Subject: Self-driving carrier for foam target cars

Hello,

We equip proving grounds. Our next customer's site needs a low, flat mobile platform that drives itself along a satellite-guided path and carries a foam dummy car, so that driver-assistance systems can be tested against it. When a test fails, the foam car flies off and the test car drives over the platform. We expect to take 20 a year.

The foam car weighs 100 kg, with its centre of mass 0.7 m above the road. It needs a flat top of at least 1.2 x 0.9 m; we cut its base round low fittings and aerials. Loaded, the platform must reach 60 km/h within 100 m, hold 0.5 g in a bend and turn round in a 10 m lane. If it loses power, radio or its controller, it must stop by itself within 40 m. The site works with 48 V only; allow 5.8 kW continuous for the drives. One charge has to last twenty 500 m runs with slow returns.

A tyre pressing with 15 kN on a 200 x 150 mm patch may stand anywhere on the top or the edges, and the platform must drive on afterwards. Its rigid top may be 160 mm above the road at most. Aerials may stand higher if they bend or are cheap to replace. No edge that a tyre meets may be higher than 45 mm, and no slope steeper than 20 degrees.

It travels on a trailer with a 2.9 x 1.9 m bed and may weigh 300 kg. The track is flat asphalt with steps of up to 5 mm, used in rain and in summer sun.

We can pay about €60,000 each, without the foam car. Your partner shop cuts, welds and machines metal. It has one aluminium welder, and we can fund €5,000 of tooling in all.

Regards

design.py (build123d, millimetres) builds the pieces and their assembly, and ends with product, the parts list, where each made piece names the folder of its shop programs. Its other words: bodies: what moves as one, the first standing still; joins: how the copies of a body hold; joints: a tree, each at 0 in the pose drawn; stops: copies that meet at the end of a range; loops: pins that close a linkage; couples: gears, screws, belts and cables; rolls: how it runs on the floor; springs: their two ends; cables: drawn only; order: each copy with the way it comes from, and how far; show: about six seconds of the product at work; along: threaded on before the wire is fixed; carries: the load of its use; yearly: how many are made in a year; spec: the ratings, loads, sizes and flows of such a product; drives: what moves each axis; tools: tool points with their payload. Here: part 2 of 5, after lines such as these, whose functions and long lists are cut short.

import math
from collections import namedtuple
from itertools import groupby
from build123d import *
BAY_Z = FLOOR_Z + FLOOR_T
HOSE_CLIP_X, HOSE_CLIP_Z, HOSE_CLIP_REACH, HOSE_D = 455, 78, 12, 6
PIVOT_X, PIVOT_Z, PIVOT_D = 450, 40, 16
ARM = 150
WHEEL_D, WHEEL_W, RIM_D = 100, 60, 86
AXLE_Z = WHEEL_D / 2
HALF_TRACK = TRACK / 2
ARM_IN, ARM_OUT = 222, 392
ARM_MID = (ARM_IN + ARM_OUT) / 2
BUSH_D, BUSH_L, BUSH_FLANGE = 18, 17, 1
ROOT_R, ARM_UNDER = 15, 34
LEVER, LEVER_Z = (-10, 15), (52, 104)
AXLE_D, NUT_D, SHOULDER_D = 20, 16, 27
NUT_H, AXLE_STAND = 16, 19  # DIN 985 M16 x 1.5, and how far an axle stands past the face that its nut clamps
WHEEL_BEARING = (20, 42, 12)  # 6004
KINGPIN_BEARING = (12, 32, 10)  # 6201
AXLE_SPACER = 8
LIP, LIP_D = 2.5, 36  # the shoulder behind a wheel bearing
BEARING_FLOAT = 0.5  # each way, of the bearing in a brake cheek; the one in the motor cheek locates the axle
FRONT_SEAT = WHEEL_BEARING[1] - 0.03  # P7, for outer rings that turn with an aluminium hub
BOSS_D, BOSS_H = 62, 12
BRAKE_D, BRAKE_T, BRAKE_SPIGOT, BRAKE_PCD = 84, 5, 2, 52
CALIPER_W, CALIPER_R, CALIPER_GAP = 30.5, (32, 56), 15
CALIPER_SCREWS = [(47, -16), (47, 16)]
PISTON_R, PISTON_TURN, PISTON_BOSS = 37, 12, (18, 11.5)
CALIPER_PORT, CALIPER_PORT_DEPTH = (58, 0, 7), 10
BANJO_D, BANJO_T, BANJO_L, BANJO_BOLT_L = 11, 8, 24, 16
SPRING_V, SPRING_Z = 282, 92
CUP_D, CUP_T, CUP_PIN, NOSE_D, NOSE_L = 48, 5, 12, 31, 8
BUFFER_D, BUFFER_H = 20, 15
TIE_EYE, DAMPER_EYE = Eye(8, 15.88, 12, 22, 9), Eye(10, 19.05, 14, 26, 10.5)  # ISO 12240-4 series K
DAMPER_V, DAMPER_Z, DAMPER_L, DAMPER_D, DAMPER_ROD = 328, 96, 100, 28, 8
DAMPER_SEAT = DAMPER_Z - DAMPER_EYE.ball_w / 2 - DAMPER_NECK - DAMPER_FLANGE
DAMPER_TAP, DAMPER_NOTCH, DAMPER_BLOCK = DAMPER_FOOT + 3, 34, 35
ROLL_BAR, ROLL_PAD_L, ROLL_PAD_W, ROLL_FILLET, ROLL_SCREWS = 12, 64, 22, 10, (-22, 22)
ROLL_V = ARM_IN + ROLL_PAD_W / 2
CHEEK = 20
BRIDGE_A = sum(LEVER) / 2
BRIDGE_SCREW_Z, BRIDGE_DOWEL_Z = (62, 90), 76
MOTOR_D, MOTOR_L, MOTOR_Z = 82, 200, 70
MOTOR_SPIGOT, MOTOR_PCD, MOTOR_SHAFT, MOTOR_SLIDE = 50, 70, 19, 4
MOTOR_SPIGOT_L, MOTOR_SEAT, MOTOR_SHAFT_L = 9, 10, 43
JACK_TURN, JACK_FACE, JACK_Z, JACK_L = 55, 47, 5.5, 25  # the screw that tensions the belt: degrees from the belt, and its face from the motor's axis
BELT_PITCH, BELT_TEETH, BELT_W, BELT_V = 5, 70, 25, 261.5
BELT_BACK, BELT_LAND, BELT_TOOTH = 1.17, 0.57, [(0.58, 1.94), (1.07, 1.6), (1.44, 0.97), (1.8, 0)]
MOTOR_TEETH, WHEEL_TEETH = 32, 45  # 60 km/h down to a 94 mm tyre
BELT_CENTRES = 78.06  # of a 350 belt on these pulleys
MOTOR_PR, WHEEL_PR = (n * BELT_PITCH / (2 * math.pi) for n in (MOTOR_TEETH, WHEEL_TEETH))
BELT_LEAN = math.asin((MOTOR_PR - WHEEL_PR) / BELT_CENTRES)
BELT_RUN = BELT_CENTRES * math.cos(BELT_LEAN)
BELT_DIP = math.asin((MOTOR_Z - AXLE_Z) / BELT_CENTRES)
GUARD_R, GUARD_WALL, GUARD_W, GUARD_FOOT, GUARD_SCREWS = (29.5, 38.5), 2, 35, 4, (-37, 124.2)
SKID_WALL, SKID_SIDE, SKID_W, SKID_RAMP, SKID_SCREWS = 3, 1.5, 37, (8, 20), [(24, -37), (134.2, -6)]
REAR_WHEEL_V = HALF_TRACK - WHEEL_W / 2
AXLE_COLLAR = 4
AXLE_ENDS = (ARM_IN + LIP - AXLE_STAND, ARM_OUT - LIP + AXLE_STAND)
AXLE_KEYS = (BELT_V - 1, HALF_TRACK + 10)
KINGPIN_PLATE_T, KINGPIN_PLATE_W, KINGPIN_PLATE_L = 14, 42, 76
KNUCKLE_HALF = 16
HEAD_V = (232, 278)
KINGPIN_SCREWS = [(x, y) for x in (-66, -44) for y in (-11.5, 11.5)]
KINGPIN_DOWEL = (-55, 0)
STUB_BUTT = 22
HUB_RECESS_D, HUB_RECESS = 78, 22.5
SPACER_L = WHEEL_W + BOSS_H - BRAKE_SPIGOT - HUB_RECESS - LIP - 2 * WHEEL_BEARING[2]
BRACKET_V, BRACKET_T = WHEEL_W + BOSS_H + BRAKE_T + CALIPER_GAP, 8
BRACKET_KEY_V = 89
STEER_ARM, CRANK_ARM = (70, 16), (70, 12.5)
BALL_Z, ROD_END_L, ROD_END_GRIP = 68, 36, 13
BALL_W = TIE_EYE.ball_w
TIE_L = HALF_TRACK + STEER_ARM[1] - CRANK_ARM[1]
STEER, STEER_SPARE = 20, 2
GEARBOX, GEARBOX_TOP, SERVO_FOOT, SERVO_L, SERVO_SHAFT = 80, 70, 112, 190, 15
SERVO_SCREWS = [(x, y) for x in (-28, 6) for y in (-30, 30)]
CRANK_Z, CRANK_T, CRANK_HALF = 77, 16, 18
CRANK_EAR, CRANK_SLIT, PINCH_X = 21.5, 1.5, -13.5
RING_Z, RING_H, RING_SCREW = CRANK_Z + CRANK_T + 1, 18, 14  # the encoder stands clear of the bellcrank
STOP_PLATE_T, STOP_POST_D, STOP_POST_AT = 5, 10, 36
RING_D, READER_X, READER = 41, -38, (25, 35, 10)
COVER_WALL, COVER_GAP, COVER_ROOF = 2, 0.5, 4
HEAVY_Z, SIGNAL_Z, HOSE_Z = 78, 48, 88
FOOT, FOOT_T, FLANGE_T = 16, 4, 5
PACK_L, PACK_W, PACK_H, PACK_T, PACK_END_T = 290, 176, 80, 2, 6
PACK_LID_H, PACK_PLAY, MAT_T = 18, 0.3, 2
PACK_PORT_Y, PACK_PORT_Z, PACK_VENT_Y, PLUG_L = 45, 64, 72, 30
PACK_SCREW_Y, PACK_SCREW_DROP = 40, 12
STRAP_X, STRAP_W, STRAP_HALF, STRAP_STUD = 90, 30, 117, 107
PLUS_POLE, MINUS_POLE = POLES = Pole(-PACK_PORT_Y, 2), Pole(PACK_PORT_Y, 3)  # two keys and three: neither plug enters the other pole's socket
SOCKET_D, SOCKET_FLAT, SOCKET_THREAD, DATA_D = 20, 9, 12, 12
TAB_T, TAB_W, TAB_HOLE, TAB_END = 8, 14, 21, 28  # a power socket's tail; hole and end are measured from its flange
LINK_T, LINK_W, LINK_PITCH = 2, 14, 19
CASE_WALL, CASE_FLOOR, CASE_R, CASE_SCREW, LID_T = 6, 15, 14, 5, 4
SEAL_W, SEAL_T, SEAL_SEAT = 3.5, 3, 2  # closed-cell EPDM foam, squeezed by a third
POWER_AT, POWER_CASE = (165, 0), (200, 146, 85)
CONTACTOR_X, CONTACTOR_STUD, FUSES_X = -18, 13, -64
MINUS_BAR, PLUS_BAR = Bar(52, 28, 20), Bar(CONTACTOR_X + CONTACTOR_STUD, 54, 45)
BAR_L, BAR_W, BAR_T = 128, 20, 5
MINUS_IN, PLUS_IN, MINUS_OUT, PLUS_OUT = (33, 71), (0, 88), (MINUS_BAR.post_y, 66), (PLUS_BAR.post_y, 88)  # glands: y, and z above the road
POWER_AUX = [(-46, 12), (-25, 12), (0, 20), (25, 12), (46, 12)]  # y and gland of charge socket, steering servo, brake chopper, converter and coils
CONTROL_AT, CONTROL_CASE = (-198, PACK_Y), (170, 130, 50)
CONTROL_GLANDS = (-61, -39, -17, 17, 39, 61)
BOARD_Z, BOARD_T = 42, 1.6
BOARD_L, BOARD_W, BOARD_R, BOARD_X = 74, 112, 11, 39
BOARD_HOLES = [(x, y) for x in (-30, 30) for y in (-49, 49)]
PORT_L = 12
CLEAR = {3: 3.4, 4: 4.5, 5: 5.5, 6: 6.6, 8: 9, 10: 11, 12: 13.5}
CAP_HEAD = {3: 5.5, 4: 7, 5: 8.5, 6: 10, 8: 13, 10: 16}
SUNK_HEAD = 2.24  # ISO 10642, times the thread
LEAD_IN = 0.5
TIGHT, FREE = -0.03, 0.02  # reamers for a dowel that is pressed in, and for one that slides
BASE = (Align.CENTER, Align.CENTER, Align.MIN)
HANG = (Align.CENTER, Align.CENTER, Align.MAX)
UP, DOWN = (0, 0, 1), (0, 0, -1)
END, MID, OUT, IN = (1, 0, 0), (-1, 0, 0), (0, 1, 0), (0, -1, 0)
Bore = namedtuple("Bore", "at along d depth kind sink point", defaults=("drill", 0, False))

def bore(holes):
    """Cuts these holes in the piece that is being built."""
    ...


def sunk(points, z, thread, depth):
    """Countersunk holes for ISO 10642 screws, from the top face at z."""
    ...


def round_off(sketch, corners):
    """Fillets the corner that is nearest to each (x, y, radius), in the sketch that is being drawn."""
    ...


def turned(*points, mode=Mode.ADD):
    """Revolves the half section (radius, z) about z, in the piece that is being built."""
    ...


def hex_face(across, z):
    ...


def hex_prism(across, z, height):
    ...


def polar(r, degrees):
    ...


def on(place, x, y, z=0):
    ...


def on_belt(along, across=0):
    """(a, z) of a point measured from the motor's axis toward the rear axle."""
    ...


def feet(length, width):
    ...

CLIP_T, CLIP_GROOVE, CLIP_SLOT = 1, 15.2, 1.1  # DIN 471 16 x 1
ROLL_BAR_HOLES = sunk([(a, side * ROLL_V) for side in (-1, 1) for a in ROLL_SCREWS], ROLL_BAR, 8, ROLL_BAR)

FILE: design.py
def make_anti_roll_bar():
    """Screwed to both arms of an axle, it twists and bends by their difference: 770 N m/rad, and 670 MPa from stop to stop."""
    with BuildPart() as bar:
        with BuildSketch() as plan:
            with Locations((0, -ROLL_V), (0, ROLL_V)):
                RectangleRounded(ROLL_PAD_L, ROLL_PAD_W, 3)
            Rectangle(ROLL_BAR, 2 * ROLL_V)
            fillet(plan.vertices().filter_by(lambda p: abs(p.X) < ROLL_BAR), ROLL_FILLET)
        extrude(amount=ROLL_BAR)
        bore(ROLL_BAR_HOLES)
    return bar.part


# ---------------------------------------------------------------- wheels and brakes

KEY, KEY_SHAFT, KEY_HUB = 6, 3.5, 2.8  # DIN 6885 for shafts of 17 to 22
HUB_BORE = AXLE_D + 0.02
HUB_L = WHEEL_W + BOSS_H
BRAKE_SCREWS = [polar(BRAKE_PCD / 2, turn) for turn in range(45, 360, 90)]
HUB_TAPS = [Bore((x, y, HUB_L), DOWN, 5, 13, "tap") for x, y in BRAKE_SCREWS]
REAR_HUB_L = ARM_OUT - LIP - WHEEL_BEARING[2] - AXLE_SPACER - REAR_WHEEL_V
HUB_LIGHTENING = [Bore((*polar(25, turn), 0), UP, 16, 46, point=True) for turn in range(0, 360, 60)]
HUB_RIM = [(RIM_D / 2 - LEAD_IN, 0), (RIM_D / 2, LEAD_IN), (RIM_D / 2, WHEEL_W - LEAD_IN), (RIM_D / 2 - LEAD_IN, WHEEL_W), (BOSS_D / 2, WHEEL_W), (BOSS_D / 2, HUB_L)]


def hub_keyway(shaft, length, key=KEY, depth=KEY_HUB):
    """Broached toward +x, right through the piece that is being built."""
    Box(shaft / 2 + depth, key, length, align=(Align.MIN, Align.CENTER, Align.MIN), mode=Mode.SUBTRACT)


def shaft_keyway(shaft, z, length, key=KEY, depth=KEY_SHAFT):
    with BuildSketch(Plane((shaft / 2 - depth, 0, z), x_dir=UP, z_dir=END), mode=Mode.PRIVATE) as slot:
        SlotOverall(length, key)
    extrude(slot.sketch, amount=shaft, mode=Mode.SUBTRACT)


def make_tyre():
    """Vulcanised onto its hub."""
    with BuildPart() as tyre:
        Cylinder(WHEEL_D / 2, WHEEL_W - 2 * LEAD_IN)
        fillet(tyre.edges().filter_by(GeomType.CIRCLE), 4)
        Cylinder(RIM_D / 2, WHEEL_W, mode=Mode.SUBTRACT)
    return tyre.part


def make_rear_hub():
    pilot, r = LIP_D / 2 - 0.03, HUB_BORE / 2
    with BuildPart() as hub:
        turned((r, LEAD_IN), (r + LEAD_IN, 0), *HUB_RIM, (pilot, HUB_L), (pilot, REAR_HUB_L - LEAD_IN), (pilot - LEAD_IN, REAR_HUB_L), (r + LEAD_IN, REAR_HUB_L), (r, REAR_HUB_L - LEAD_IN))
        hub_keyway(AXLE_D, REAR_HUB_L)
        bore(HUB_TAPS + HUB_LIGHTENING)
    return hub.part


def make_front_hub():
    """Dished, so that the kingpin lies in the plane of its inner face."""
    r = FRONT_SEAT / 2
    with BuildPart() as hub:
        turned((HUB_RECESS_D / 2, 0), *HUB_RIM, (r + LEAD_IN, HUB_L), (r, HUB_L - LEAD_IN), (r, HUB_RECESS + LIP), (LIP_D / 2, HUB_RECESS + LIP), (LIP_D / 2, HUB_RECESS), (HUB_RECESS_D / 2, HUB_RECESS))
        bore(HUB_TAPS)
    return hub.part


BRAKE_HOLES = [Bore((x, y, BRAKE_T), DOWN, CLEAR[5], BRAKE_T) for x, y in BRAKE_SCREWS]


def make_brake_disc():
    """On a rear hub its bore centres it; on a front hub its spigot does, and holds the bearings in."""
    spigot = FRONT_SEAT / 2 - 0.03
    with BuildPart() as disc:
        turned((LIP_D / 2, -BRAKE_SPIGOT), (spigot - LEAD_IN, -BRAKE_SPIGOT), (spigot, LEAD_IN - BRAKE_SPIGOT), (spigot, 0), (BRAKE_D / 2, 0), (BRAKE_D / 2, BRAKE_T), (LIP_D / 2 + LEAD_IN, BRAKE_T), (LIP_D / 2, BRAKE_T - LEAD_IN))
        bore(BRAKE_HOLES)
    return disc.part


def make_spacer(inner, outer, length):
    with BuildPart() as spacer:
        Cylinder(outer / 2, length, align=BASE)
        Cylinder(inner / 2, length, align=BASE, mode=Mode.SUBTRACT)
        chamfer(spacer.edges().filter_by(GeomType.CIRCLE).sort_by(SortBy.RADIUS)[2:], 0.3)
    return spacer.part


def make_inner_spacer():
    return make_spacer(AXLE_D + 0.2, SHOULDER_D - 1, SPACER_L)


def make_axle_spacer():
    return make_spacer(AXLE_D + 0.2, SHOULDER_D - 1, AXLE_SPACER)


def make_outer_spacer():
    return make_spacer(LIP_D, WHEEL_BEARING[1] - 0.2, SPACER_L)


# ---------------------------------------------------------------- rear swing arms

BORE_CLIP_T, BORE_CLIP_GROOVE, BORE_CLIP_SLOT = 1.75, 44.5, 1.85  # DIN 472 42 x 1.75
COUNTERBORE = (14, 8.5)
MOTOR_TAPS = [polar(MOTOR_PCD / 2, turn) for turn in range(30, 360, 60)]
MOTOR_SCREWS = MOTOR_TAPS[1:5]  # the four that lie clear of the belt
MOTOR_WASHER = (5.3, 9, 1)  # ISO 7092
MOTOR_SCREW_SEAT = CHEEK - 6.5
JACK_WAY = polar(1, JACK_TURN - math.degrees(BELT_DIP))
AXLE_L = AXLE_ENDS[1] - AXLE_ENDS[0]
AXLE_THREAD, RELIEF, RELIEF_D = AXLE_STAND + 1.5, 2.5, 13.7
AXLE_KEY_L = (25, 32)


def handed(holes, hand):
    return [h._replace(at=(h.at[0], hand * h.at[1], h.at[2]), along=(h.along[0], hand * h.along[1], h.along[2])) for h in holes]


def on_jack(out, beside=0):
    """(a, z) of a point measured from the motor's axis along the jack screw."""
    return on_belt(*on(Rot(0, 0, JACK_TURN), out, beside)[:2])


def clip_seat(inner):
    """From a cheek's outer face to its circlip."""
    return LIP + WHEEL_BEARING[2] + (0 if inner else BEARING_FLOAT)


def cheek_holes(inner, hand):
    """Seen from inside the fork."""
    holes = [Bore((0, PIVOT_Z, CHEEK), DOWN, BUSH_D, CHEEK, "ream"), Bore((BRIDGE_A, BRIDGE_DOWEL_Z, CHEEK), DOWN, 8 + FREE, CHEEK, "ream", 8 + 2 * LEAD_IN)]
    holes += [Bore((BRIDGE_A, z, CHEEK), DOWN, CLEAR[8], CHEEK) for z in BRIDGE_SCREW_Z]
    holes += [Bore((ARM, AXLE_Z, CHEEK), DOWN, WHEEL_BEARING[1], CHEEK - LIP + (0 if inner else BEARING_FLOAT), "ream", WHEEL_BEARING[1] + 2 * LEAD_IN)]
    if inner:
        holes += [Bore((*on_belt(*p), CHEEK), DOWN, 5, 15, "tap") for p in SKID_SCREWS]
        holes += [Bore((a, LEVER_Z[1], ROLL_V - ARM_IN), IN, 8, 20, "tap") for a in ROLL_SCREWS]
        holes += [Bore((*on_jack(JACK_FACE), JACK_Z), (-JACK_WAY[0], -JACK_WAY[1], 0), 6, JACK_FACE - MOTOR_SPIGOT / 2, "thread")]
    else:
        holes += [Bore((ARM - x, AXLE_Z + y, CHEEK), DOWN, CLEAR[6], CHEEK) for x, y in CALIPER_SCREWS]
    holes += [Bore((BRIDGE_A, z, 0), UP, *COUNTERBORE) for z in BRIDGE_SCREW_Z]
    return handed(holes, hand)


# Outlines as (a, z, radius)
CHEEK_ROOT = [(-ROOT_R, PIVOT_Z - ROOT_R, 9), (ROOT_R, PIVOT_Z - ROOT_R, 9), (ROOT_R + 10, ARM_UNDER, 9)]
BRAKE_CHEEK = [*CHEEK_ROOT, (72, ARM_UNDER, 16), (96, 24, 16), (178, 22, 16), (178, 76, 16), (60, 86, 16), (ROOT_R, LEVER_Z[1], 9), (-ROOT_R, LEVER_Z[1], 9)]
MOTOR_CHEEK = [*CHEEK_ROOT, (45, ARM_UNDER, 9), (88, 19, 16), (140, 10, 16), (184, 15, 16), (212, 24, 8), (212, 46, 16), (176, 85, 16), (*on_jack(JACK_FACE, -11), 9), (*on_jack(JACK_FACE, 6), 3),
               (80, 111.5, 16), (36, LEVER_Z[1], 16), (-ROLL_PAD_L / 2, LEVER_Z[1], 3), (-ROLL_PAD_L / 2, 80, 9), (-ROOT_R, 60, 9)]


def make_cheek(inner, hand):
    """A side of the rear fork: x along the arm, z toward the wheel. The inner one carries the anti-roll bar, and the motor in slots, along which a jack screw pushes its spigot."""
    outline = MOTOR_CHEEK if inner else BRAKE_CHEEK
    with BuildPart() as cheek:
        with BuildSketch() as side:
            Polygon(*[corner[:2] for corner in outline], align=None)
            round_off(side, outline)
        extrude(amount=CHEEK)
        with Locations((ARM, AXLE_Z)):
            Cylinder(LIP_D / 2, CHEEK, align=BASE, mode=Mode.SUBTRACT)
        with Locations((ARM, AXLE_Z, clip_seat(inner))):
            Cylinder(BORE_CLIP_GROOVE / 2, BORE_CLIP_SLOT, align=BASE, mode=Mode.SUBTRACT)
        if inner:
            slant = -math.degrees(BELT_DIP)
            with BuildSketch():
                with Locations(on_belt(0)):
                    SlotCenterToCenter(MOTOR_SLIDE, MOTOR_SPIGOT + 0.4, slant)
                with Locations(*[on_belt(*p) for p in MOTOR_SCREWS]):
                    SlotCenterToCenter(MOTOR_SLIDE, CLEAR[5], slant)
            extrude(amount=CHEEK, mode=Mode.SUBTRACT)
            with BuildSketch(Plane.XY.offset(MOTOR_SCREW_SEAT)):
                with Locations(*[on_belt(*p) for p in MOTOR_SCREWS]):
                    SlotCenterToCenter(MOTOR_SLIDE, MOTOR_WASHER[1] + 0.4, slant)
            extrude(amount=CHEEK, mode=Mode.SUBTRACT)
        bore(cheek_holes(inner, 1))
        if hand < 0:
            mirror(about=Plane.XZ, mode=Mode.REPLACE)
    return cheek.part


def make_left_motor_cheek():
    return make_cheek(True, 1)


def make_right_motor_cheek():
    return make_cheek(True, -1)


def make_left_brake_cheek():
    return make_cheek(False, -1)


def make_right_brake_cheek():
    return make_cheek(False, 1)


BRIDGE_HALF = (ARM_OUT - ARM_IN) / 2 - CHEEK
LEVER_T = LEVER[1] - LEVER[0]
BRIDGE_FACE_HOLES = [Bore((SPRING_V - ARM_MID, SPRING_Z, LEVER_T), DOWN, CUP_PIN, LEVER_T, "ream", CUP_PIN + 2 * LEAD_IN)]
BRIDGE_BACK_HOLES = [hole._replace(at=(*hole.at[:2], 0), along=UP) for hole in BRIDGE_FACE_HOLES]
BRIDGE_END_HOLES = [Bore((s * BRIDGE_HALF, z, LEVER_T / 2), (-s, 0, 0), 8, 20, "tap") for s in (-1, 1) for z in BRIDGE_SCREW_Z]
BRIDGE_END_HOLES += [Bore((s * BRIDGE_HALF, BRIDGE_DOWEL_Z, LEVER_T / 2), (-s, 0, 0), 8 + TIGHT, 14, "ream", 8 + 2 * LEAD_IN, True) for s in (-1, 1)]
BRIDGE_END_HOLES += [Bore((DAMPER_V - ARM_MID, DAMPER_SEAT, LEVER_T / 2), IN, 12, DAMPER_SEAT - LEVER_Z[0], "thread")]


def make_bridge():
    """Joins the cheeks and is the lever of spring and damper; x points outward. It is turned round for the other side."""
    with BuildPart() as bridge:
        with BuildSketch():
            with Locations((0, LEVER_Z[0])):
                Rectangle(2 * BRIDGE_HALF, LEVER_Z[1] - LEVER_Z[0] - 1, align=(Align.CENTER, Align.MIN))
            with Locations((DAMPER_V - ARM_MID, DAMPER_SEAT)):
                RectangleRounded(DAMPER_NOTCH, DAMPER_NOTCH, 4.5, align=(Align.CENTER, Align.MIN), mode=Mode.SUBTRACT)
        extrude(amount=LEVER_T)
        bore(BRIDGE_FACE_HOLES + BRIDGE_BACK_HOLES + BRIDGE_END_HOLES)
    return bridge.part


def threaded_end():
    """Half section of an axle's end, up to its journal: thread, relief and lead-in."""
    r = NUT_D / 2
    return [(0, 0), (r - 1, 0), (r, 1), (r, AXLE_THREAD - RELIEF), (RELIEF_D / 2, AXLE_THREAD - RELIEF), (RELIEF_D / 2, AXLE_THREAD), (AXLE_D / 2 - LEAD_IN, AXLE_THREAD), (AXLE_D / 2, AXLE_THREAD + LEAD_IN)]


AXLE_COLLAR_Z = REAR_WHEEL_V - AXLE_COLLAR - AXLE_ENDS[0]


def make_rear_axle():
    collar = [(AXLE_D / 2, AXLE_COLLAR_Z), (SHOULDER_D / 2, AXLE_COLLAR_Z), (SHOULDER_D / 2, AXLE_COLLAR_Z + AXLE_COLLAR), (AXLE_D / 2, AXLE_COLLAR_Z + AXLE_COLLAR)]
    with BuildPart() as axle:
        turned(*threaded_end(), *collar, *[(r, AXLE_L - z) for r, z in threaded_end()[::-1]])
        for v, length in zip(AXLE_KEYS, AXLE_KEY_L):
            shaft_keyway(AXLE_D, v - AXLE_ENDS[0], length)
    return axle.part


def belt_outline(r1, r2):
    """A face round both pulleys, with these radii."""
    lean = math.asin((r1 - r2) / BELT_CENTRES)
    a, b = (r1 * math.sin(lean), r1 * math.cos(lean)), (BELT_CENTRES + r2 * math.sin(lean), r2 * math.cos(lean))
    with BuildLine(mode=Mode.PRIVATE) as rim:
        ThreePointArc(a, (-r1, 0), (a[0], -a[1]))
        Line((a[0], -a[1]), (b[0], -b[1]))
        ThreePointArc((b[0], -b[1]), (BELT_CENTRES + r2, 0), b)
        Line(b, a)
    return Face(rim.wire())


SKID_ENDS, SKID_LUGS = (GUARD_SCREWS[0] - 5.5, SKID_SCREWS[1][0] + 5.5), (10, 12)


def skid_screw_holes(hand):
    holes = [Bore((x, y, 0), UP, CLEAR[5], SKID_W) for x, y in SKID_SCREWS]
    return handed(holes + [Bore((x, 0, (SKID_W - SKID_SIDE) / 2), IN, 4, depth, "thread") for x, depth in zip(GUARD_SCREWS, SKID_LUGS)], hand)


def make_belt_skid(hand):
    """Takes stones under the belt, and shuts it off from the wheel: x from the motor to the axle, y upward, z from the cheek."""
    small, large = (r + SKID_WALL for r in GUARD_R)
    with BuildPart() as skid:
        with BuildSketch() as side:
            add(belt_outline(small, large))
            Polygon((SKID_RAMP[0], -GUARD_R[0]), (SKID_RAMP[1], -large), (BELT_CENTRES, -large), (BELT_CENTRES, 0), align=None)
            with Locations((SKID_ENDS[0], 0)):
                Rectangle(-SKID_ENDS[0], SKID_LUGS[0], align=(Align.MIN, Align.MAX))
            with Locations((SKID_ENDS[1], 0)):
                Rectangle(large, SKID_LUGS[1], align=Align.MAX)
            hollows = [(-small, 0), (-small, -SKID_LUGS[0]), (sum(SKID_RAMP) / 2, -small), (BELT_CENTRES + large, -SKID_LUGS[1]), (BELT_CENTRES + large, 0)]
            round_off(side, [(*p, 6.5) for p in hollows + [(SKID_RAMP[1], -large)]] + [(end, -depth, 1) for end, depth in zip(SKID_ENDS, SKID_LUGS)])
        extrude(amount=SKID_W)
        with BuildSketch():
            add(belt_outline(*GUARD_R))
            Rectangle(4 * BELT_CENTRES, 2 * large, align=(Align.CENTER, Align.MIN))
        extrude(amount=SKID_W - SKID_SIDE, mode=Mode.SUBTRACT)
        with Locations((BELT_CENTRES, 0)):
            Cylinder(SHOULDER_D / 2 + 1.5, SKID_W, align=BASE, mode=Mode.SUBTRACT)
        bore(skid_screw_holes(1))
        if hand < 0:
            mirror(about=Plane.XZ, mode=Mode.REPLACE)
    return skid.part


def make_left_belt_skid():
    return make_belt_skid(1)


def make_right_belt_skid():
    return make_belt_skid(-1)


def make_belt_guard():
    """Covers the belt from above, and lifts off the skid with the arm in place."""
    with BuildPart() as guard:
        with BuildSketch(Plane.XZ):
            add(belt_outline(*[r + GUARD_WALL for r in GUARD_R]))
            Rectangle(4 * BELT_CENTRES, BELT_CENTRES, align=(Align.CENTER, Align.MIN), mode=Mode.INTERSECT)
            with Locations((sum(GUARD_SCREWS) / 2, 0)):
                Rectangle(GUARD_SCREWS[1] - GUARD_SCREWS[0] + 11, GUARD_FOOT, align=(Align.CENTER, Align.MIN))
            add(belt_outline(*GUARD_R), mode=Mode.SUBTRACT)
        extrude(amount=GUARD_W / 2, both=True)
        bore([Bore((x, 0, 0), UP, CLEAR[4], GUARD_FOOT) for x in GUARD_SCREWS])
    return guard.part


# ---------------------------------------------------------------- front swing arms and steering

HEAD_Z = (AXLE_Z - KNUCKLE_HALF, AXLE_Z + KNUCKLE_HALF)


def front_arm_holes(hand):
    head = lambda x, y, z: (ARM + y, HALF_TRACK + x - ARM_MID, z)
    holes = [Bore(head(x, y, HEAD_Z[0]), UP, 6, 2 * KNUCKLE_HALF, "thread") for x, y in KINGPIN_SCREWS]
    holes += [Bore(head(*KINGPIN_DOWEL, HEAD_Z[0]), UP, 8 + TIGHT, 2 * KNUCKLE_HALF, "ream", 8 + 2 * LEAD_IN)]
    holes += [Bore((LEVER[0], SPRING_V - ARM_MID, SPRING_Z), END, CUP_PIN, LEVER_T, "ream", CUP_PIN + 2 * LEAD_IN), Bore((0, ARM_IN - ARM_MID, PIVOT_Z), OUT, BUSH_D, ARM_OUT - ARM_IN, "ream")]
    holes += [Bore((a, ROLL_V - ARM_MID, LEVER_Z[1]), DOWN, 8, 20, "tap") for a in ROLL_SCREWS]
    return handed(holes + [Bore((BRIDGE_A, DAMPER_V - ARM_MID, DAMPER_SEAT), DOWN, 12, DAMPER_TAP, "tap")], hand)


def make_front_arm(hand):
    """x along the arm, y outward from the middle of its root. It is cut away where the steered wheel sweeps. Its lever takes anti-roll bar, spring and damper."""
    half, nose, tower = (ARM_OUT - ARM_IN) / 2, ARM + KINGPIN_PLATE_W / 2, ROLL_PAD_L / 2
    inner, outer, ledge, step = (v - ARM_MID for v in (*HEAD_V, DAMPER_V - DAMPER_NOTCH / 2, ARM_IN + ROLL_PAD_W))
    with BuildPart() as arm:
        with BuildSketch(Plane.XY.offset(HEAD_Z[0])) as plan:
            Polygon((-tower, -half), (tower, -half), (65, inner), (nose, inner), (nose, outer), (100, outer), (ROOT_R + 2, half), (-ROOT_R, half), (-ROOT_R, step), (-tower, step), align=None)
            round_off(plan, [(65, inner, 20), (100, outer, 20), (-ROOT_R, step, 9)])
            with BuildSketch(mode=Mode.SUBTRACT) as window:
                Polygon((28, -52), (88, -52), (28, 32), align=None)
                fillet(window.vertices(), 9)
        extrude(amount=2 * KNUCKLE_HALF)
        with Locations((0, 0, PIVOT_Z - ROOT_R)):
            Box(2 * ROOT_R, 2 * half, HEAD_Z[0] - PIVOT_Z + ROOT_R, align=BASE)
        with BuildSketch(Plane.XY.offset(HEAD_Z[1])) as lever:
            with Locations((0, -half)):
                Rectangle(2 * tower, ROLL_PAD_W, align=(Align.CENTER, Align.MIN))
            with Locations((BRIDGE_A, -half)):
                RectangleRounded(LEVER_T, half + ledge + DAMPER_NOTCH, 4, align=(Align.CENTER, Align.MIN))
            round_off(lever, [(a, step, 10.5) for a in LEVER])
        extrude(amount=LEVER_Z[1] - HEAD_Z[1])
        with Locations((BRIDGE_A, ledge, DAMPER_SEAT)):
            Box(LEVER_T, DAMPER_NOTCH, DAMPER_NOTCH, align=(Align.CENTER, Align.MIN, Align.MIN), mode=Mode.SUBTRACT)
        bore(front_arm_holes(1))
        if hand < 0:
            mirror(about=Plane.XZ, mode=Mode.REPLACE)
    return arm.part


def make_left_front_arm():
    return make_front_arm(1)


def make_right_front_arm():
    return make_front_arm(-1)


KINGPIN_PLATE_HOLES = [Bore((*KINGPIN_DOWEL, KINGPIN_PLATE_T), DOWN, 8 + FREE, KINGPIN_PLATE_T, "ream", 8 + 2 * LEAD_IN)]
KINGPIN_PLATE_HOLES += [Bore((x, y, 0), UP, CLEAR[6], KINGPIN_PLATE_T, "drill", SUNK_HEAD * 6) for x, y in KINGPIN_SCREWS]
KINGPIN_PLATE_HOLES += [Bore((0, 0, KINGPIN_PLATE_T), DOWN, *KINGPIN_BEARING[1:], "ream", KINGPIN_BEARING[1] + 2 * LEAD_IN), Bore((0, 0, KINGPIN_PLATE_T), DOWN, 22, KINGPIN_BEARING[2] + 1)]
KINGPIN_DRAIN = [Bore((KINGPIN_PLATE_W / 2, 0, KINGPIN_PLATE_T - KINGPIN_BEARING[2]), MID, 3, 11, point=True)]


def make_kingpin_plate():
    """One above and one below the knuckle; the sealed bearing's seat opens toward it, and drains at the side."""
    with BuildPart() as plate:
        with BuildSketch():
            Circle(KINGPIN_PLATE_W / 2)
            Rectangle(KINGPIN_PLATE_L, KINGPIN_PLATE_W, align=(Align.MAX, Align.CENTER))
        extrude(amount=KINGPIN_PLATE_T)
        bore(KINGPIN_PLATE_HOLES + KINGPIN_DRAIN)
    return plate.part


STEER_ARM_T, BALL_SEAT_D = 10, 11
BALL_SEAT_Z = BALL_Z - BALL_W / 2 - AXLE_Z
KNUCKLE_HOLES = [Bore((0, 0, KNUCKLE_HALF), DOWN, KINGPIN_BEARING[0] - 0.02, 2 * KNUCKLE_HALF, "ream"), Bore((*STEER_ARM, BALL_SEAT_Z), DOWN, 8, 2 * BALL_SEAT_Z, "thread")]
KNUCKLE_BORE = [Bore((0, KNUCKLE_HALF, 0), IN, STUB_BUTT, 2 * KNUCKLE_HALF, "ream", STUB_BUTT + 2 * LEAD_IN)]


def make_knuckle():
    """The same above and below, so that it serves either side. Its arm passes round the tyre."""
    x, y = STEER_ARM
    with BuildPart() as knuckle:
        with BuildSketch() as arm:
            Polygon((0, -KNUCKLE_HALF), (x - 4, -KNUCKLE_HALF), (x + 9, y), (x - 9, y), (x - 14, -3), (0, -3), align=None)
            fillet(arm.vertices().filter_by(lambda p: p.X > 0 > p.Y), 8)
            with Locations(STEER_ARM):
                Circle(9)
        extrude(amount=STEER_ARM_T / 2, both=True)
        Box(2 * KNUCKLE_HALF, 2 * KNUCKLE_HALF, 2 * KNUCKLE_HALF - 2)
        Cylinder(9, 2 * KNUCKLE_HALF)
        with Locations(STEER_ARM):
            Cylinder(BALL_SEAT_D / 2 + 1, 2 * BALL_SEAT_Z)
        fillet(knuckle.edges().filter_by(Axis.Z).filter_by(lambda e: (e.center() - Vector(KNUCKLE_HALF, -3, 0)).length < 0.1), 6.5)
        bore(KNUCKLE_HOLES + KNUCKLE_BORE)
    return knuckle.part


STUB_L = BRACKET_V + BRACKET_T + AXLE_STAND
STUB_HOLES = [Bore((0, STUB_BUTT / 2 + 1, 0), IN, KINGPIN_BEARING[0] + 0.5, STUB_BUTT + 2)]
BRACKET_KEY_L, STUB_FIT = 14, STUB_BUTT + 0.05


def make_stub_axle():
    """z = 0 at the kingpin. The press fit of the butt holds the brake's torque; the kingpin passes through with play and locks it."""
    butt, collar = STUB_FIT / 2, HUB_RECESS + LIP
    with BuildPart() as stub:
        turned((0, -KNUCKLE_HALF), (butt - LEAD_IN, -KNUCKLE_HALF), (butt, LEAD_IN - KNUCKLE_HALF), (butt, KNUCKLE_HALF), (SHOULDER_D / 2, KNUCKLE_HALF), (SHOULDER_D / 2, collar), (AXLE_D / 2, collar),
               *[(r, STUB_L - z) for r, z in threaded_end()[::-1]])
        shaft_keyway(AXLE_D, BRACKET_KEY_V, BRACKET_KEY_L)
        bore(STUB_HOLES)
    return stub.part


BRACKET_H = BRACKET_V + BRACKET_T - HUB_L + BRAKE_SPIGOT - AXLE_SPACER
BRACKET_HOLES = [Bore((0, 0, BRACKET_H), DOWN, HUB_BORE, BRACKET_H, "ream")] + [Bore((x, y, BRACKET_T), DOWN, CLEAR[6], BRACKET_T) for x, y in CALIPER_SCREWS]


def make_caliper_bracket():
    """Keyed on the stub axle's end; its sleeve clamps the wheel bearings."""
    x, y = CALIPER_SCREWS[1]
    with BuildPart() as bracket:
        with BuildSketch() as plan:
            Polygon((-18, -17), (x + 9, -y - 10), (x + 9, y + 10), (-18, 17), align=None)
            fillet(plan.vertices().group_by(Axis.X)[-1], 8)
            fillet(plan.vertices().group_by(Axis.X)[0], 16)
        extrude(amount=BRACKET_T)
        Cylinder(16, BRACKET_H, align=BASE)
        bore(BRACKET_HOLES)
        hub_keyway(AXLE_D, BRACKET_H)
    return bracket.part


TIE_HEX, TIE_THREAD, TIE_RELIEF = 13, 24, (3, 6.3)  # the relief's width and diameter
TIE_ROD_L = TIE_L - 2 * (ROD_END_L - ROD_END_GRIP)


def make_tie_rod():
    """Right-hand M8 at z = 0, left-hand at the end with the relief. Turned in place by its hexagon, it sets the toe by 0.34 degrees a flat."""
    tip, shoulder = [(0, 0), (3.2, 0), (4, 0.8)], [(4, TIE_THREAD), (8, TIE_THREAD + 4)]
    relief = [(4, TIE_THREAD - TIE_RELIEF[0]), (TIE_RELIEF[1] / 2, TIE_THREAD - TIE_RELIEF[0]), (TIE_RELIEF[1] / 2, TIE_THREAD)]
    with BuildPart() as rod:
        hex_prism(TIE_HEX, 0, TIE_ROD_L)
        turned(*tip, *shoulder, *[(r, TIE_ROD_L - z) for r, z in (tip + relief + shoulder)[::-1]], mode=Mode.INTERSECT)
    return rod.part


SERVO_KEY = (5, 3, 2.3)  # DIN 6885: width, depth in the shaft and in the hub
CRANK_PINS = [(CRANK_ARM[0], side * CRANK_ARM[1]) for side in (-1, 1)]
CRANK_SEAT = CRANK_Z - BALL_Z - BALL_W / 2
CRANK_HOLES = [Bore((0, 0, 0), UP, SERVO_SHAFT + 0.02, CRANK_T, "ream")] + [Bore((x, y, -CRANK_SEAT), UP, 8.1, CRANK_T + CRANK_SEAT) for x, y in CRANK_PINS]


PINCH_HOLES = [Bore((PINCH_X, CRANK_HALF, CRANK_T / 2), IN, CLEAR[8], CRANK_HALF - CRANK_SLIT / 2), Bore((PINCH_X, -CRANK_HALF, CRANK_T / 2), OUT, 8, CRANK_HALF - CRANK_SLIT / 2, "thread")]

def make_bellcrank(slit=CRANK_SLIT):
    """Its slit hub is drawn shut on the servo's shaft by an M8 screw, and holds 60 N m by friction, without play. The key clocks it."""
    with BuildPart() as crank:
        with BuildSketch() as plan:
            with Locations((-CRANK_EAR, 0)):
                Rectangle(CRANK_EAR + CRANK_ARM[0], 2 * CRANK_HALF, align=(Align.MIN, Align.CENTER))
            fillet(plan.vertices().group_by(Axis.X)[0], 1.5)
            with Locations((CRANK_ARM[0], 0)):
                SlotCenterToCenter(2 * CRANK_ARM[1], 20, 90)
            with Locations((40, 0)):
                SlotOverall(34, 18, mode=Mode.SUBTRACT)
        extrude(amount=CRANK_T)
        fillet(crank.edges().filter_by(Axis.Z).filter_by(lambda e: abs(abs(e.center().Y) - CRANK_HALF) < 0.01 and e.center().X > 1), 8)
        with Locations(*CRANK_PINS):
            Cylinder(BALL_SEAT_D / 2, CRANK_SEAT, align=HANG)
        bore(CRANK_HOLES + PINCH_HOLES)
        hub_keyway(SERVO_SHAFT, CRANK_T, SERVO_KEY[0], SERVO_KEY[2])
        if slit:
            Box(CRANK_EAR, slit, CRANK_T, align=(Align.MAX, Align.CENTER, Align.MIN), mode=Mode.SUBTRACT)
    return crank.part


STOP_H = RING_Z - GEARBOX_TOP
STOP_POSTS = [on(Rot(0, 0, side * (STEER + STEER_SPARE)), STOP_POST_AT, side * (CRANK_HALF + STOP_POST_D / 2))[:2] for side in (-1, 1)]
READER_SCREWS = [(READER_X, -14), (READER_X, 14)]
STOP_PLATE_HOLES = sunk(SERVO_SCREWS, STOP_PLATE_T, 5, STOP_PLATE_T) + [Bore((x, y, STOP_H), DOWN, 3, 9, "tap") for x, y in READER_SCREWS]


def make_stop_plate():
    """On the steering gearbox: two hard stops for the bellcrank, and a pad for the encoder's reader."""
    with BuildPart() as plate:
        with BuildSketch():
            RectangleRounded(GEARBOX + 12, GEARBOX + 6, 6)
            Circle(14, mode=Mode.SUBTRACT)
        extrude(amount=STOP_PLATE_T)
        with BuildSketch():
            with Locations(*STOP_POSTS):
                Circle(STOP_POST_D / 2)
            with Locations((READER_X, 0)):
                RectangleRounded(16, 36, 6)
        extrude(amount=STOP_H)
        bore(STOP_PLATE_HOLES)
    return plate.part


def make_encoder_cover():
    """Keeps grit and water out of the encoder's gap; z = 0 under the ring."""
    reach, ring = RING_D / 2 + 0.2 + READER[0] + COVER_GAP, RING_D / 2 + 2
    with BuildPart() as cover:
        for wall, roof, mode in ((COVER_WALL, COVER_ROOF, Mode.ADD), (0, 0, Mode.SUBTRACT)):
            with Locations((0, 0, COVER_GAP)):
                Cylinder(ring + wall, RING_H + COVER_GAP + wall, align=BASE, mode=mode)
                Box(reach + wall, READER[1] + 2 * (COVER_GAP + wall), READER[2] - COVER_GAP + roof, align=(Align.MAX, Align.CENTER, Align.MIN), mode=mode)
        with Locations((-reach, 0, 0)):  # the lead's way out
            Box(3 * COVER_WALL, 5, 8, align=BASE, mode=Mode.SUBTRACT)
        bore([Bore((x, y, READER[2]), UP, CLEAR[3], COVER_ROOF) for x, y in READER_SCREWS])
    return cover.part


# ---------------------------------------------------------------- boxes and boards


PORT_H = PACK_PORT_Z - BAY_Z - MAT_T
LINK_X, LINK_Z = TAB_HOLE - PACK_L / 2, PORT_H + TAB_T / 2
LID_GROW = 2 * (PACK_T + PACK_PLAY)
PACK_TOP = PACK_H + SEAL_SEAT + PACK_T
PACK_SCREWS = [(side * PACK_SCREW_Y, PACK_TOP - PACK_SCREW_DROP) for side in (-1, 1)]
END_PLATE_HOLES = [Bore((y, z, PACK_END_T), DOWN, 4, PACK_END_T, "thread") for y, z in PACK_SCREWS]
SOCKET_PLATE_HOLES = END_PLATE_HOLES + [Bore((-y, PORT_H, PACK_END_T), DOWN, DATA_D, 2 * PACK_END_T, "gland") for y in (0, PACK_VENT_Y)]


def channel(plane, span, height):
    """Sheet folded up on two sides at a radius of one thickness."""
    with BuildSketch(plane, mode=Mode.PRIVATE) as section:
        Rectangle(span, height, align=(Align.CENTER, Align.MIN))
        fillet(section.vertices().group_by(Axis.Y)[0], 2 * PACK_T)
        with Locations((0, height + PACK_T)):
            RectangleRounded(span - 2 * PACK_T, 2 * height, PACK_T, mode=Mode.SUBTRACT)
    return section.sketch


def make_pack_tray():
    """A plate is welded into each end, tight all round."""
    with BuildPart() as tray:
        extrude(channel(Plane.YZ, PACK_W, PACK_H), amount=PACK_L / 2, both=True)
    return tray.part


def make_pack_end(holes, poles=()):
    with BuildPart() as plate:
        with BuildSketch() as outline:
            with Locations((0, PACK_T)):
                Rectangle(PACK_W - 2 * PACK_T, PACK_H - PACK_T, align=(Align.CENTER, Align.MIN))
            fillet(outline.vertices().group_by(Axis.Y)[0], PACK_T)
            for pole in poles:  # the flat holds a power socket's tab level
                with Locations((-pole.y, PORT_H)):
                    Circle(SOCKET_D / 2 + 0.15, mode=Mode.SUBTRACT)
                with Locations((-pole.y, PORT_H + SOCKET_FLAT + 0.15)):
                    Rectangle(SOCKET_D, 2, align=(Align.CENTER, Align.MIN))
        extrude(amount=PACK_END_T)
        bore(holes)
    return plate.part


def make_pack_end_plate():
    return make_pack_end(END_PLATE_HOLES)


def make_pack_socket_plate():
    return make_pack_end(SOCKET_PLATE_HOLES, POLES)


def make_pack_link():
    """Joins a socket's tab to the manager's terminal. Both screws are driven straight down, before the module's glue has set."""
    with BuildPart() as link:
        with BuildSketch():
            SlotCenterToCenter(LINK_PITCH, LINK_W)
            with GridLocations(LINK_PITCH, 1, 2, 1):
                Circle(CLEAR[6] / 2, mode=Mode.SUBTRACT)
        extrude(amount=LINK_T)
    return link.part


def make_pack_lid():
    """Folded on four sides; its open corners lie outside the seal. Screwed to the end plates, it lifts the pack by its straps."""
    length, width, t, bend = PACK_L + LID_GROW, PACK_W + LID_GROW, PACK_T, 2 * PACK_T
    with BuildPart() as lid:
        for plane, span, run, wings in ((Plane.YZ, width, length, length), (Plane.XZ, length, width, width - 2 * t - 0.4)):
            extrude(channel(plane, span, PACK_LID_H), amount=run / 2 - bend - 0.5, both=True)
            with BuildSketch(plane):
                with Locations(*[(side * (span - t) / 2, bend + t) for side in (-1, 1)]):
                    Rectangle(t, PACK_LID_H - bend - t, align=(Align.CENTER, Align.MIN))
            extrude(amount=wings / 2, both=True)
        Box(length - 2 * bend, width - 2 * bend, t, align=BASE)
        bore([Bore((end * length / 2, y, PACK_SCREW_DROP), (-end, 0, 0), CLEAR[4], t) for end in (-1, 1) for y, _ in PACK_SCREWS])
    return lid.part


def make_pack_mat():
    with BuildPart() as mat:
        with BuildSketch():
            RectangleRounded(PACK_L - 2, PACK_W - 2, 3)
        extrude(amount=MAT_T)
    return mat.part


def make_pack_seal():
    """In the lid; the tray's rim bites into it as far as the straps' height lets it."""
    with BuildPart() as seal:
        with BuildSketch():
            RectangleRounded(PACK_L - 1, PACK_W - 1, 1)
            RectangleRounded(PACK_L - 2 * PACK_END_T, PACK_W - 4 * PACK_T, 1, mode=Mode.SUBTRACT)
        extrude(amount=SEAL_T)
    return seal.part


STRAP_IN, STRAP_H = (PACK_W + LID_GROW) / 2 + 1.2, MAT_T + PACK_TOP


def make_pack_strap():
    t = PACK_T
    half = [(STRAP_HALF, 0), (STRAP_HALF, t), (STRAP_IN + t, t), (STRAP_IN + t, STRAP_H + t)]
    under = [(STRAP_IN, STRAP_H), (STRAP_IN, 0)]
    flip = lambda points: [(-x, y) for x, y in points[::-1]]
    with BuildPart() as strap:
        with BuildSketch(Plane.XZ) as hat:
            Polygon(*half, *flip(half), *flip(under), *under, align=None)
            for heights, radius in (((t, STRAP_H), t), ((0, STRAP_H + t), 2 * t)):
                fillet(hat.vertices().filter_by(lambda p: STRAP_IN - 0.01 < abs(p.X) < STRAP_IN + t + 0.01 and min(abs(p.Y - h) for h in heights) < 0.01), radius)
        extrude(amount=STRAP_W / 2, both=True)
        bore([Bore((side * STRAP_STUD, 0, 0), UP, CLEAR[6], t) for side in (-1, 1)])
    return strap.part


def lid_screws(size):
    return [(x * (size[0] / 2 - CASE_SCREW), y * (size[1] / 2 - CASE_SCREW)) for x in (-1, 1) for y in (-1, 1)]


def case_holes(size):
    length, width, height = size
    return [Bore((x, y, height), DOWN, 4, 9, "tap") for x, y in lid_screws(size)] + [Bore((x, y, 0), UP, CLEAR[5], FOOT_T) for x, y in feet(length + 2 * FOOT, width)]


CONTACTOR_SCREWS = [(CONTACTOR_X, -34), (CONTACTOR_X, 34)]
FUSE_SCREWS = [(FUSES_X, -56), (FUSES_X, 56)]
BAR_POSTS = [(bar.x, side * bar.post_y) for bar in (MINUS_BAR, PLUS_BAR) for side in (-1, 1)]
POWER_HOLES = case_holes(POWER_CASE)
POWER_TAPS = [Bore((x, y, CASE_FLOOR), DOWN, d, 9, "tap") for d, points in ((4, CONTACTOR_SCREWS + FUSE_SCREWS), (6, BAR_POSTS)) for x, y in points]
POWER_WAYS = [(-1, -MINUS_IN[0], MINUS_IN[1], 20), (-1, *PLUS_IN, 20), (-1, *MINUS_IN, 20)] + [(1, side * y, z, 20) for y, z in (MINUS_OUT, PLUS_OUT) for side in (-1, 1)] + [(-1, y, SIGNAL_Z, d) for y, d in POWER_AUX]
POWER_GLANDS = [Bore((end * POWER_CASE[0] / 2, y, z - BAY_Z), (-end, 0, 0), d, 2 * CASE_WALL, "gland") for end, y, z, d in POWER_WAYS]
LEDGE = BOARD_Z - BAY_Z
BOARD_SCREWS = [(side * BOARD_X + x, y) for side in (-1, 1) for x, y in BOARD_HOLES]
CONTROL_HOLES = case_holes(CONTROL_CASE) + [Bore((x, y, LEDGE), DOWN, 3, 6, "tap") for x, y in BOARD_SCREWS]
CONTROL_GLAND_HOLES = [Bore((x, side * CONTROL_CASE[1] / 2, SIGNAL_Z - BAY_Z + 1), (0, -side, 0), 12, CASE_WALL + 3, "gland") for side in (-1, 1) for x in CONTROL_GLANDS]


def case_opening(size, rebate=0):
    with BuildSketch(mode=Mode.PRIVATE) as opening:
        RectangleRounded(size[0] - 2 * (CASE_WALL - rebate), size[1] - 2 * (CASE_WALL - rebate), CASE_R + rebate)
    return opening.sketch


def make_case(size, floor, holes, wells=()):
    """The gasket lies in a rebate inside the screws, and the lid lands on metal."""
    length, width, height = size
    with BuildPart() as case:
        with BuildSketch():
            RectangleRounded(length + 2 * FOOT, width, 5)
        extrude(amount=FOOT_T)
        with BuildSketch():
            RectangleRounded(length, width, 5)
        extrude(amount=height)
        for z, rebate in ((floor, 0), (height - SEAL_SEAT, SEAL_W)):
            extrude(Pos(0, 0, z) * case_opening(size, rebate), amount=height, mode=Mode.SUBTRACT)
        for x in wells:  # room under a board, which rests on the four corners
            with BuildSketch(Plane.XY.offset(FOOT_T)):
                with Locations((x, 0)):
                    RectangleRounded(BOARD_L - 4, BOARD_W - 4, 30)
            extrude(amount=floor, mode=Mode.SUBTRACT)
        bore(holes)
    return case.part


def make_power_case():
    return make_case(POWER_CASE, CASE_FLOOR, POWER_HOLES + POWER_TAPS + POWER_GLANDS)


def make_control_case():
    return make_case(CONTROL_CASE, LEDGE, CONTROL_HOLES + CONTROL_GLAND_HOLES, (-BOARD_X, BOARD_X))


def make_cover(size):
    with BuildPart() as cover:
        with BuildSketch():
            RectangleRounded(size[0], size[1], 5)
            with Locations(*lid_screws(size)):
                Circle(CLEAR[4] / 2, mode=Mode.SUBTRACT)
        extrude(amount=LID_T)
    return cover.part


def make_gasket(size):
    with BuildPart() as gasket:
        extrude(case_opening(size, SEAL_W - 0.1), amount=SEAL_T)
        extrude(case_opening(size), amount=SEAL_T, mode=Mode.SUBTRACT)
    return gasket.part


def make_power_lid():
    return make_cover(POWER_CASE)


def make_power_gasket():
    return make_gasket(POWER_CASE)


def make_control_lid():
    return make_cover(CONTROL_CASE)


def make_control_gasket():
    return make_gasket(CONTROL_CASE)


def make_bus_bar():
    with BuildPart() as bar:
        with BuildSketch():
            RectangleRounded(BAR_W, BAR_L, 4)
            with Locations(*[(0, y) for _, y in BAR_POSTS]):
                Circle(CLEAR[6] / 2, mode=Mode.SUBTRACT)
            Circle(CLEAR[8] / 2, mode=Mode.SUBTRACT)
        extrude(amount=BAR_T)
    return bar.part


def make_board():
    with BuildPart() as board:
        with BuildSketch():
            RectangleRounded(BOARD_L, BOARD_W, BOARD_R)
            with Locations(*BOARD_HOLES):
                Circle(1.6, mode=Mode.SUBTRACT)
        extrude(amount=BOARD_T)
    return board.part


def make_control_board():
    """Microcontroller, two CAN ports, serial ports and the 3.3 V supply."""
    return make_board()


def make_stop_board():
    """Two-channel, self-holding relay chain of deck button, stop radio and watchdog; it feeds contactor, torque enable of all three drives, and brake release."""
    return make_board()




def hex_socket(across, z, depth):
    extrude(hex_face(across, z), amount=depth, dir=DOWN, mode=Mode.SUBTRACT)


def make_cap_screw(d, length):
    head = CAP_HEAD[d] / 2
    with BuildPart() as screw:
        turned((0, -length), (0.4 * d, -length), (d / 2, 0.1 * d - length), (d / 2, 0), (head, 0), (head, 0.9 * d), (head - 0.1 * d, d), (0, d))
        hex_socket(0.78 * d, d, 0.55 * d)
    return screw.part


def make_sunk_screw(d, length):
    head = SUNK_HEAD * d / 2
    with BuildPart() as screw:
        turned((0, -length), (0.4 * d, -length), (d / 2, 0.1 * d - length), (d / 2, d / 2 - head), (head, 0), (0, 0))
        hex_socket(0.63 * d, 0, 0.44 * d)
    return screw.part


def make_button_screw(d, length):
    with BuildPart() as screw:
        turned((0, -length), (0.4 * d, -length), (d / 2, 0.1 * d - length), (d / 2, 0), (0.95 * d, 0), (0.95 * d, 0.08 * d), (0.7 * d, 0.38 * d), (0.4 * d, 0.55 * d), (0, 0.55 * d))
        hex_socket(0.6 * d, 0.55 * d, 0.3 * d)
    return screw.part


def make_set_screw(d, length):
    with BuildPart() as screw:
        Cylinder(d / 2, length, align=HANG)
        hex_socket(d / 2, 0, 0.4 * length)
    return screw.part


def make_nut(d, across, height, nylon=0):
    with BuildPart() as nut:
        hex_prism(across, 0, height)
        Cone(across / 2, across / 2 + height, height, align=BASE, mode=Mode.INTERSECT)
        if nylon:
            Cylinder(0.45 * across, height + nylon, align=BASE)
        Cylinder(d / 2, height + nylon, align=BASE, mode=Mode.SUBTRACT)
    return nut.part


def make_dowel(d, length):
    with BuildPart() as dowel:
        Cylinder(d / 2, length, align=BASE)
        chamfer(dowel.edges().filter_by(GeomType.CIRCLE), d / 10)
    return dowel.part


def make_stud(length):
    """Self-clinching, for a 5.0 hole: its ribbed head is pressed flush into the floor's underside, and isn't drawn"""
    with BuildPart() as stud:
        Cylinder(2.5, length, align=BASE)
        chamfer(stud.edges().sort_by(Axis.Z)[-1], 0.6)
    return stud.part


def make_ring(inner, outer, height):
    with BuildPart() as ring:
        Cylinder(outer / 2, height, align=BASE)
        Cylinder(inner / 2, height, align=BASE, mode=Mode.SUBTRACT)
    return ring.part


def make_bearing(size):
    """Inner and outer ring."""
    d, outer, width = size
    race = d + 0.32 * (outer - d)
    rings = []
    for seat, track, edge in ((d / 2, race / 2, LEAD_IN), (outer / 2, race / 2 + 0.2, -LEAD_IN)):
        with BuildPart() as ring:
            turned((track, 0), (seat + edge, 0), (seat, LEAD_IN), (seat, width - LEAD_IN), (seat + edge, width), (track, width))
        rings.append(ring.part)
    return rings


def make_bush():
    with BuildPart() as bush:
        turned((PIVOT_D / 2, BUSH_FLANGE - BUSH_L), (BUSH_D / 2 - 0.3, BUSH_FLANGE - BUSH_L), (BUSH_D / 2, BUSH_FLANGE - BUSH_L + 0.6), (BUSH_D / 2, 0), (12, 0), (12, BUSH_FLANGE), (PIVOT_D / 2, BUSH_FLANGE))
    return bush.part


def make_shaft_circlip():
    r = CLIP_GROOVE / 2
    with BuildPart() as clip:
        with BuildSketch():
            with Locations((0, 0.4)):
                Circle(r + 1.8)
            with Locations((-3.4, -r - 1), (3.4, -r - 1)):
                Circle(2)
                Circle(0.85, mode=Mode.SUBTRACT)
            Circle(r, mode=Mode.SUBTRACT)
            Rectangle(3.3, 2 * r, align=(Align.CENTER, Align.MAX), mode=Mode.SUBTRACT)
        extrude(amount=CLIP_T)
    return clip.part


def make_bore_circlip():
    r = BORE_CLIP_GROOVE / 2
    with BuildPart() as clip:
        with BuildSketch():
            Circle(r)
            with Locations((0, -0.8)):
                Circle(r - 3.3, mode=Mode.SUBTRACT)
            with Locations((-6.5, 4.2 - r), (6.5, 4.2 - r)):
                Circle(2.8)
                Circle(1.25, mode=Mode.SUBTRACT)
            Rectangle(7.1, 2 * r, align=(Align.CENTER, Align.MAX), mode=Mode.SUBTRACT)
        extrude(amount=BORE_CLIP_T)
    return clip.part


def make_key(width, length):
    with BuildPart() as key:
        with BuildSketch():
            SlotOverall(length, width)
        extrude(amount=width)
    return key.part


def make_buffer():
    with BuildPart() as buffer:
        Cylinder(BUFFER_D / 2, BUFFER_H, align=BASE)
        fillet(buffer.edges().sort_by(Axis.Z)[-1], 3)
        Cylinder(3, 10, align=HANG)
    return buffer.part


MOTOR_KEY_Z = 26.5
MOTOR_PLUGS = [(-175, 24), (-137, 14)]  # power and encoder: along the motor, diameter


def make_drive_motor():
    r = MOTOR_D / 2
    with BuildPart() as motor:
        fins = [p for z in range(-120, -20, 10) for p in ((r, z), (r - 3, z), (r - 3, z + 4), (r, z + 4))]
        turned((0, -MOTOR_L), (r - 3, -MOTOR_L), (r, 3 - MOTOR_L), *fins, (r, 0), (MOTOR_SPIGOT / 2, 0), (MOTOR_SPIGOT / 2, MOTOR_SPIGOT_L), (12.55, MOTOR_SPIGOT_L), (12.55, -20), (0, -20))
        for z, d in MOTOR_PLUGS:
            with Locations(Plane((5 - r, 0, z), z_dir=MID)):
                Cylinder(d / 2, PORT_L + 5, align=BASE)
        bore([Bore((x, y, 0), DOWN, 5, 15) for x, y in MOTOR_TAPS])
    return motor.part


def make_drive_motor_shaft():
    with BuildPart() as shaft:
        turned((0, -19.95), (12.5, -19.95), (12.5, MOTOR_SEAT), (MOTOR_SHAFT / 2, MOTOR_SEAT), (MOTOR_SHAFT / 2, MOTOR_SHAFT_L - LEAD_IN), (MOTOR_SHAFT / 2 - LEAD_IN, MOTOR_SHAFT_L), (0, MOTOR_SHAFT_L))
        shaft_keyway(MOTOR_SHAFT, MOTOR_KEY_Z, AXLE_KEY_L[0])
        bore([Bore((0, 0, MOTOR_SHAFT_L), DOWN, 8, 19)])
    return shaft.part


def belt_point(s, h):
    """So far along the belt from the top of the motor's pulley, and h outside the pitch line."""
    a, wrap = BELT_LEAN, WHEEL_PR * (math.pi - 2 * BELT_LEAN)
    if s < BELT_RUN:
        return (MOTOR_PR + h) * math.sin(a) + s * math.cos(a), (MOTOR_PR + h) * math.cos(a) - s * math.sin(a)
    if s < BELT_RUN + wrap:
        turn = math.pi / 2 - a - (s - BELT_RUN) / WHEEL_PR
        return BELT_CENTRES + (WHEEL_PR + h) * math.cos(turn), (WHEEL_PR + h) * math.sin(turn)
    s -= BELT_RUN + wrap
    if s < BELT_RUN:
        return BELT_CENTRES + (WHEEL_PR + h) * math.sin(a) - s * math.cos(a), -(WHEEL_PR + h) * math.cos(a) - s * math.sin(a)
    turn = a - math.pi / 2 - (s - BELT_RUN) / MOTOR_PR
    return (MOTOR_PR + h) * math.cos(turn), (MOTOR_PR + h) * math.sin(turn)


def make_drive_belt():
    half = [(u, -BELT_LAND - depth) for u, depth in BELT_TOOTH[::3]]
    teeth = [belt_point((k + 0.5) * BELT_PITCH + u, h) for k in range(BELT_TEETH) for u, h in [(-u, h) for u, h in half[::-1]] + half]
    with BuildPart() as belt:
        extrude(belt_outline(MOTOR_PR + BELT_BACK, WHEEL_PR + BELT_BACK), amount=BELT_W / 2, both=True)
        extrude(Face(Wire.make_polygon(teeth)), amount=BELT_W, both=True, mode=Mode.SUBTRACT)
    return belt.part


def pulley_teeth(count, phase, z, width):
    """HTD 5M teeth with a groove at that angle, in the piece that is being built."""
    r = count * BELT_PITCH / (2 * math.pi) - BELT_LAND - 0.03
    rim = [polar(r - depth, math.degrees(phase + u / r) + 360 * k / count) for k in range(count) for u, depth in ((-1.9, 0), (-0.9, 2.16), (0.9, 2.16), (1.9, 0))]
    extrude(Face(Wire.make_polygon([(x, y, z) for x, y in rim])), amount=width, dir=UP)


PULLEY_FACE = BELT_W + 2
MOTOR_PULLEY_Z = BELT_V - PULLEY_FACE / 2 - ARM_IN - MOTOR_SEAT
WASHER_Z = MOTOR_SHAFT_L + 0.5
WHEEL_PULLEY_V = ARM_IN + LIP + WHEEL_BEARING[2] + AXLE_SPACER


def make_motor_pulley():
    with BuildPart() as pulley:
        Cylinder(16.5, MOTOR_PULLEY_Z, align=BASE)
        pulley_teeth(MOTOR_TEETH, math.pi / 2 - BELT_LEAN + BELT_PITCH / 2 / MOTOR_PR, MOTOR_PULLEY_Z, PULLEY_FACE)
        with Locations((0, 0, MOTOR_PULLEY_Z - 1.5), (0, 0, MOTOR_PULLEY_Z + PULLEY_FACE)):
            Cylinder(27, 1.5, align=BASE)
        bore([Bore((0, 0, 0), UP, MOTOR_SHAFT + 0.02, 50), Bore((0, 0, WASHER_Z - MOTOR_SEAT), UP, 26, 20)])
        hub_keyway(MOTOR_SHAFT, 50)
    return pulley.part


def make_wheel_pulley():
    length = REAR_WHEEL_V - AXLE_COLLAR - WHEEL_PULLEY_V
    with BuildPart() as pulley:
        Cylinder(20, length, align=BASE)
        pulley_teeth(WHEEL_TEETH, math.pi / 2 - BELT_LEAN - (BELT_PITCH / 2 - BELT_RUN) / WHEEL_PR, length - PULLEY_FACE - 2, PULLEY_FACE + 2)
        bore([Bore((0, 0, length), DOWN, HUB_BORE, length, "ream", HUB_BORE + 2 * LEAD_IN)])
        hub_keyway(AXLE_D, length)
    return pulley.part


def make_caliper():
    """z = 0 on its mounting face, x from the axle to its middle. Both pistons lie on that side, centred on the band that the pads sweep, from radius 32 to 42."""
    with BuildPart() as caliper:
        with BuildSketch() as plan:
            Circle(CALIPER_R[1])
            Circle(CALIPER_R[0], mode=Mode.SUBTRACT)
            with Locations((26, 0)):
                Rectangle(40, 48, align=(Align.MIN, Align.CENTER), mode=Mode.INTERSECT)
        extrude(amount=CALIPER_W)
        with Locations(*[polar(PISTON_R, side * PISTON_TURN) for side in (-1, 1)]):
            Cylinder(PISTON_BOSS[0] / 2, PISTON_BOSS[1], align=BASE)
        with Locations((0, 0, CALIPER_GAP - 0.2)):
            Cylinder(BRAKE_D / 2 + 1, BRAKE_T + 0.4, align=BASE, mode=Mode.SUBTRACT)
        with Locations(Plane(CALIPER_PORT, z_dir=END)):
            Cylinder(BANJO_D / 2, 4, align=HANG)
        bore([Bore((x, y, 0), UP, 6, 14) for x, y in CALIPER_SCREWS] + [Bore(CALIPER_PORT, MID, 6, CALIPER_PORT_DEPTH)])
    return caliper.part


def make_banjo():
    """z = 0 on the caliper's port. Its ferrule points along x, and is crimped on the hose."""
    with BuildPart() as banjo:
        Cylinder(BANJO_D / 2, BANJO_T, align=BASE)
        with Locations(Plane((BANJO_L, 0, BANJO_T / 2), z_dir=MID)):
            Cylinder(HOSE_D / 2 + 0.8, BANJO_L - 10, align=BASE)
            Cylinder(2.2, BANJO_L, align=BASE)
        bore([Bore((0, 0, 0), UP, 6.1, BANJO_T)])
    return banjo.part


def make_banjo_bolt():
    """The fluid passes its cross hole and bore."""
    with BuildPart() as bolt:
        Cylinder(3, BANJO_BOLT_L, align=HANG)
        Cylinder(BANJO_D / 2, 1, align=BASE)
        hex_prism(8, 1, 3.5)
        bore([Bore((0, 0, -BANJO_BOLT_L), UP, 2.5, BANJO_BOLT_L - 2), Bore((3, 0, -BANJO_T / 2), MID, 1.5, 6)])
    return bolt.part


def ball_eye(size, shank, length):
    """An eye round z, with its shank along x."""
    root = size.d / 2 - 1.5
    with BuildPart(mode=Mode.PRIVATE) as eye:
        Cylinder(size.d / 2, size.w)
        fillet(eye.edges().filter_by(GeomType.CIRCLE), 1.3)
        with BuildSketch(Plane.YZ.offset(root)):
            Circle(shank / 2)
        extrude(amount=length - root)
        Sphere(size.ball / 2 + 0.03, mode=Mode.SUBTRACT)
    return eye.part


def make_rod_end():
    with BuildPart() as end:
        add(ball_eye(TIE_EYE, 12.5, ROD_END_L))
        with BuildSketch(Plane.YZ.offset(ROD_END_L - 5)):
            RegularPolygon(7, 6, major_radius=False)
        extrude(amount=5)
        bore([Bore((ROD_END_L, 0, 0), MID, 8, 16)])
    return end.part


DAMPER_TUBE, DAMPER_ROD_L = (16, 72), 60
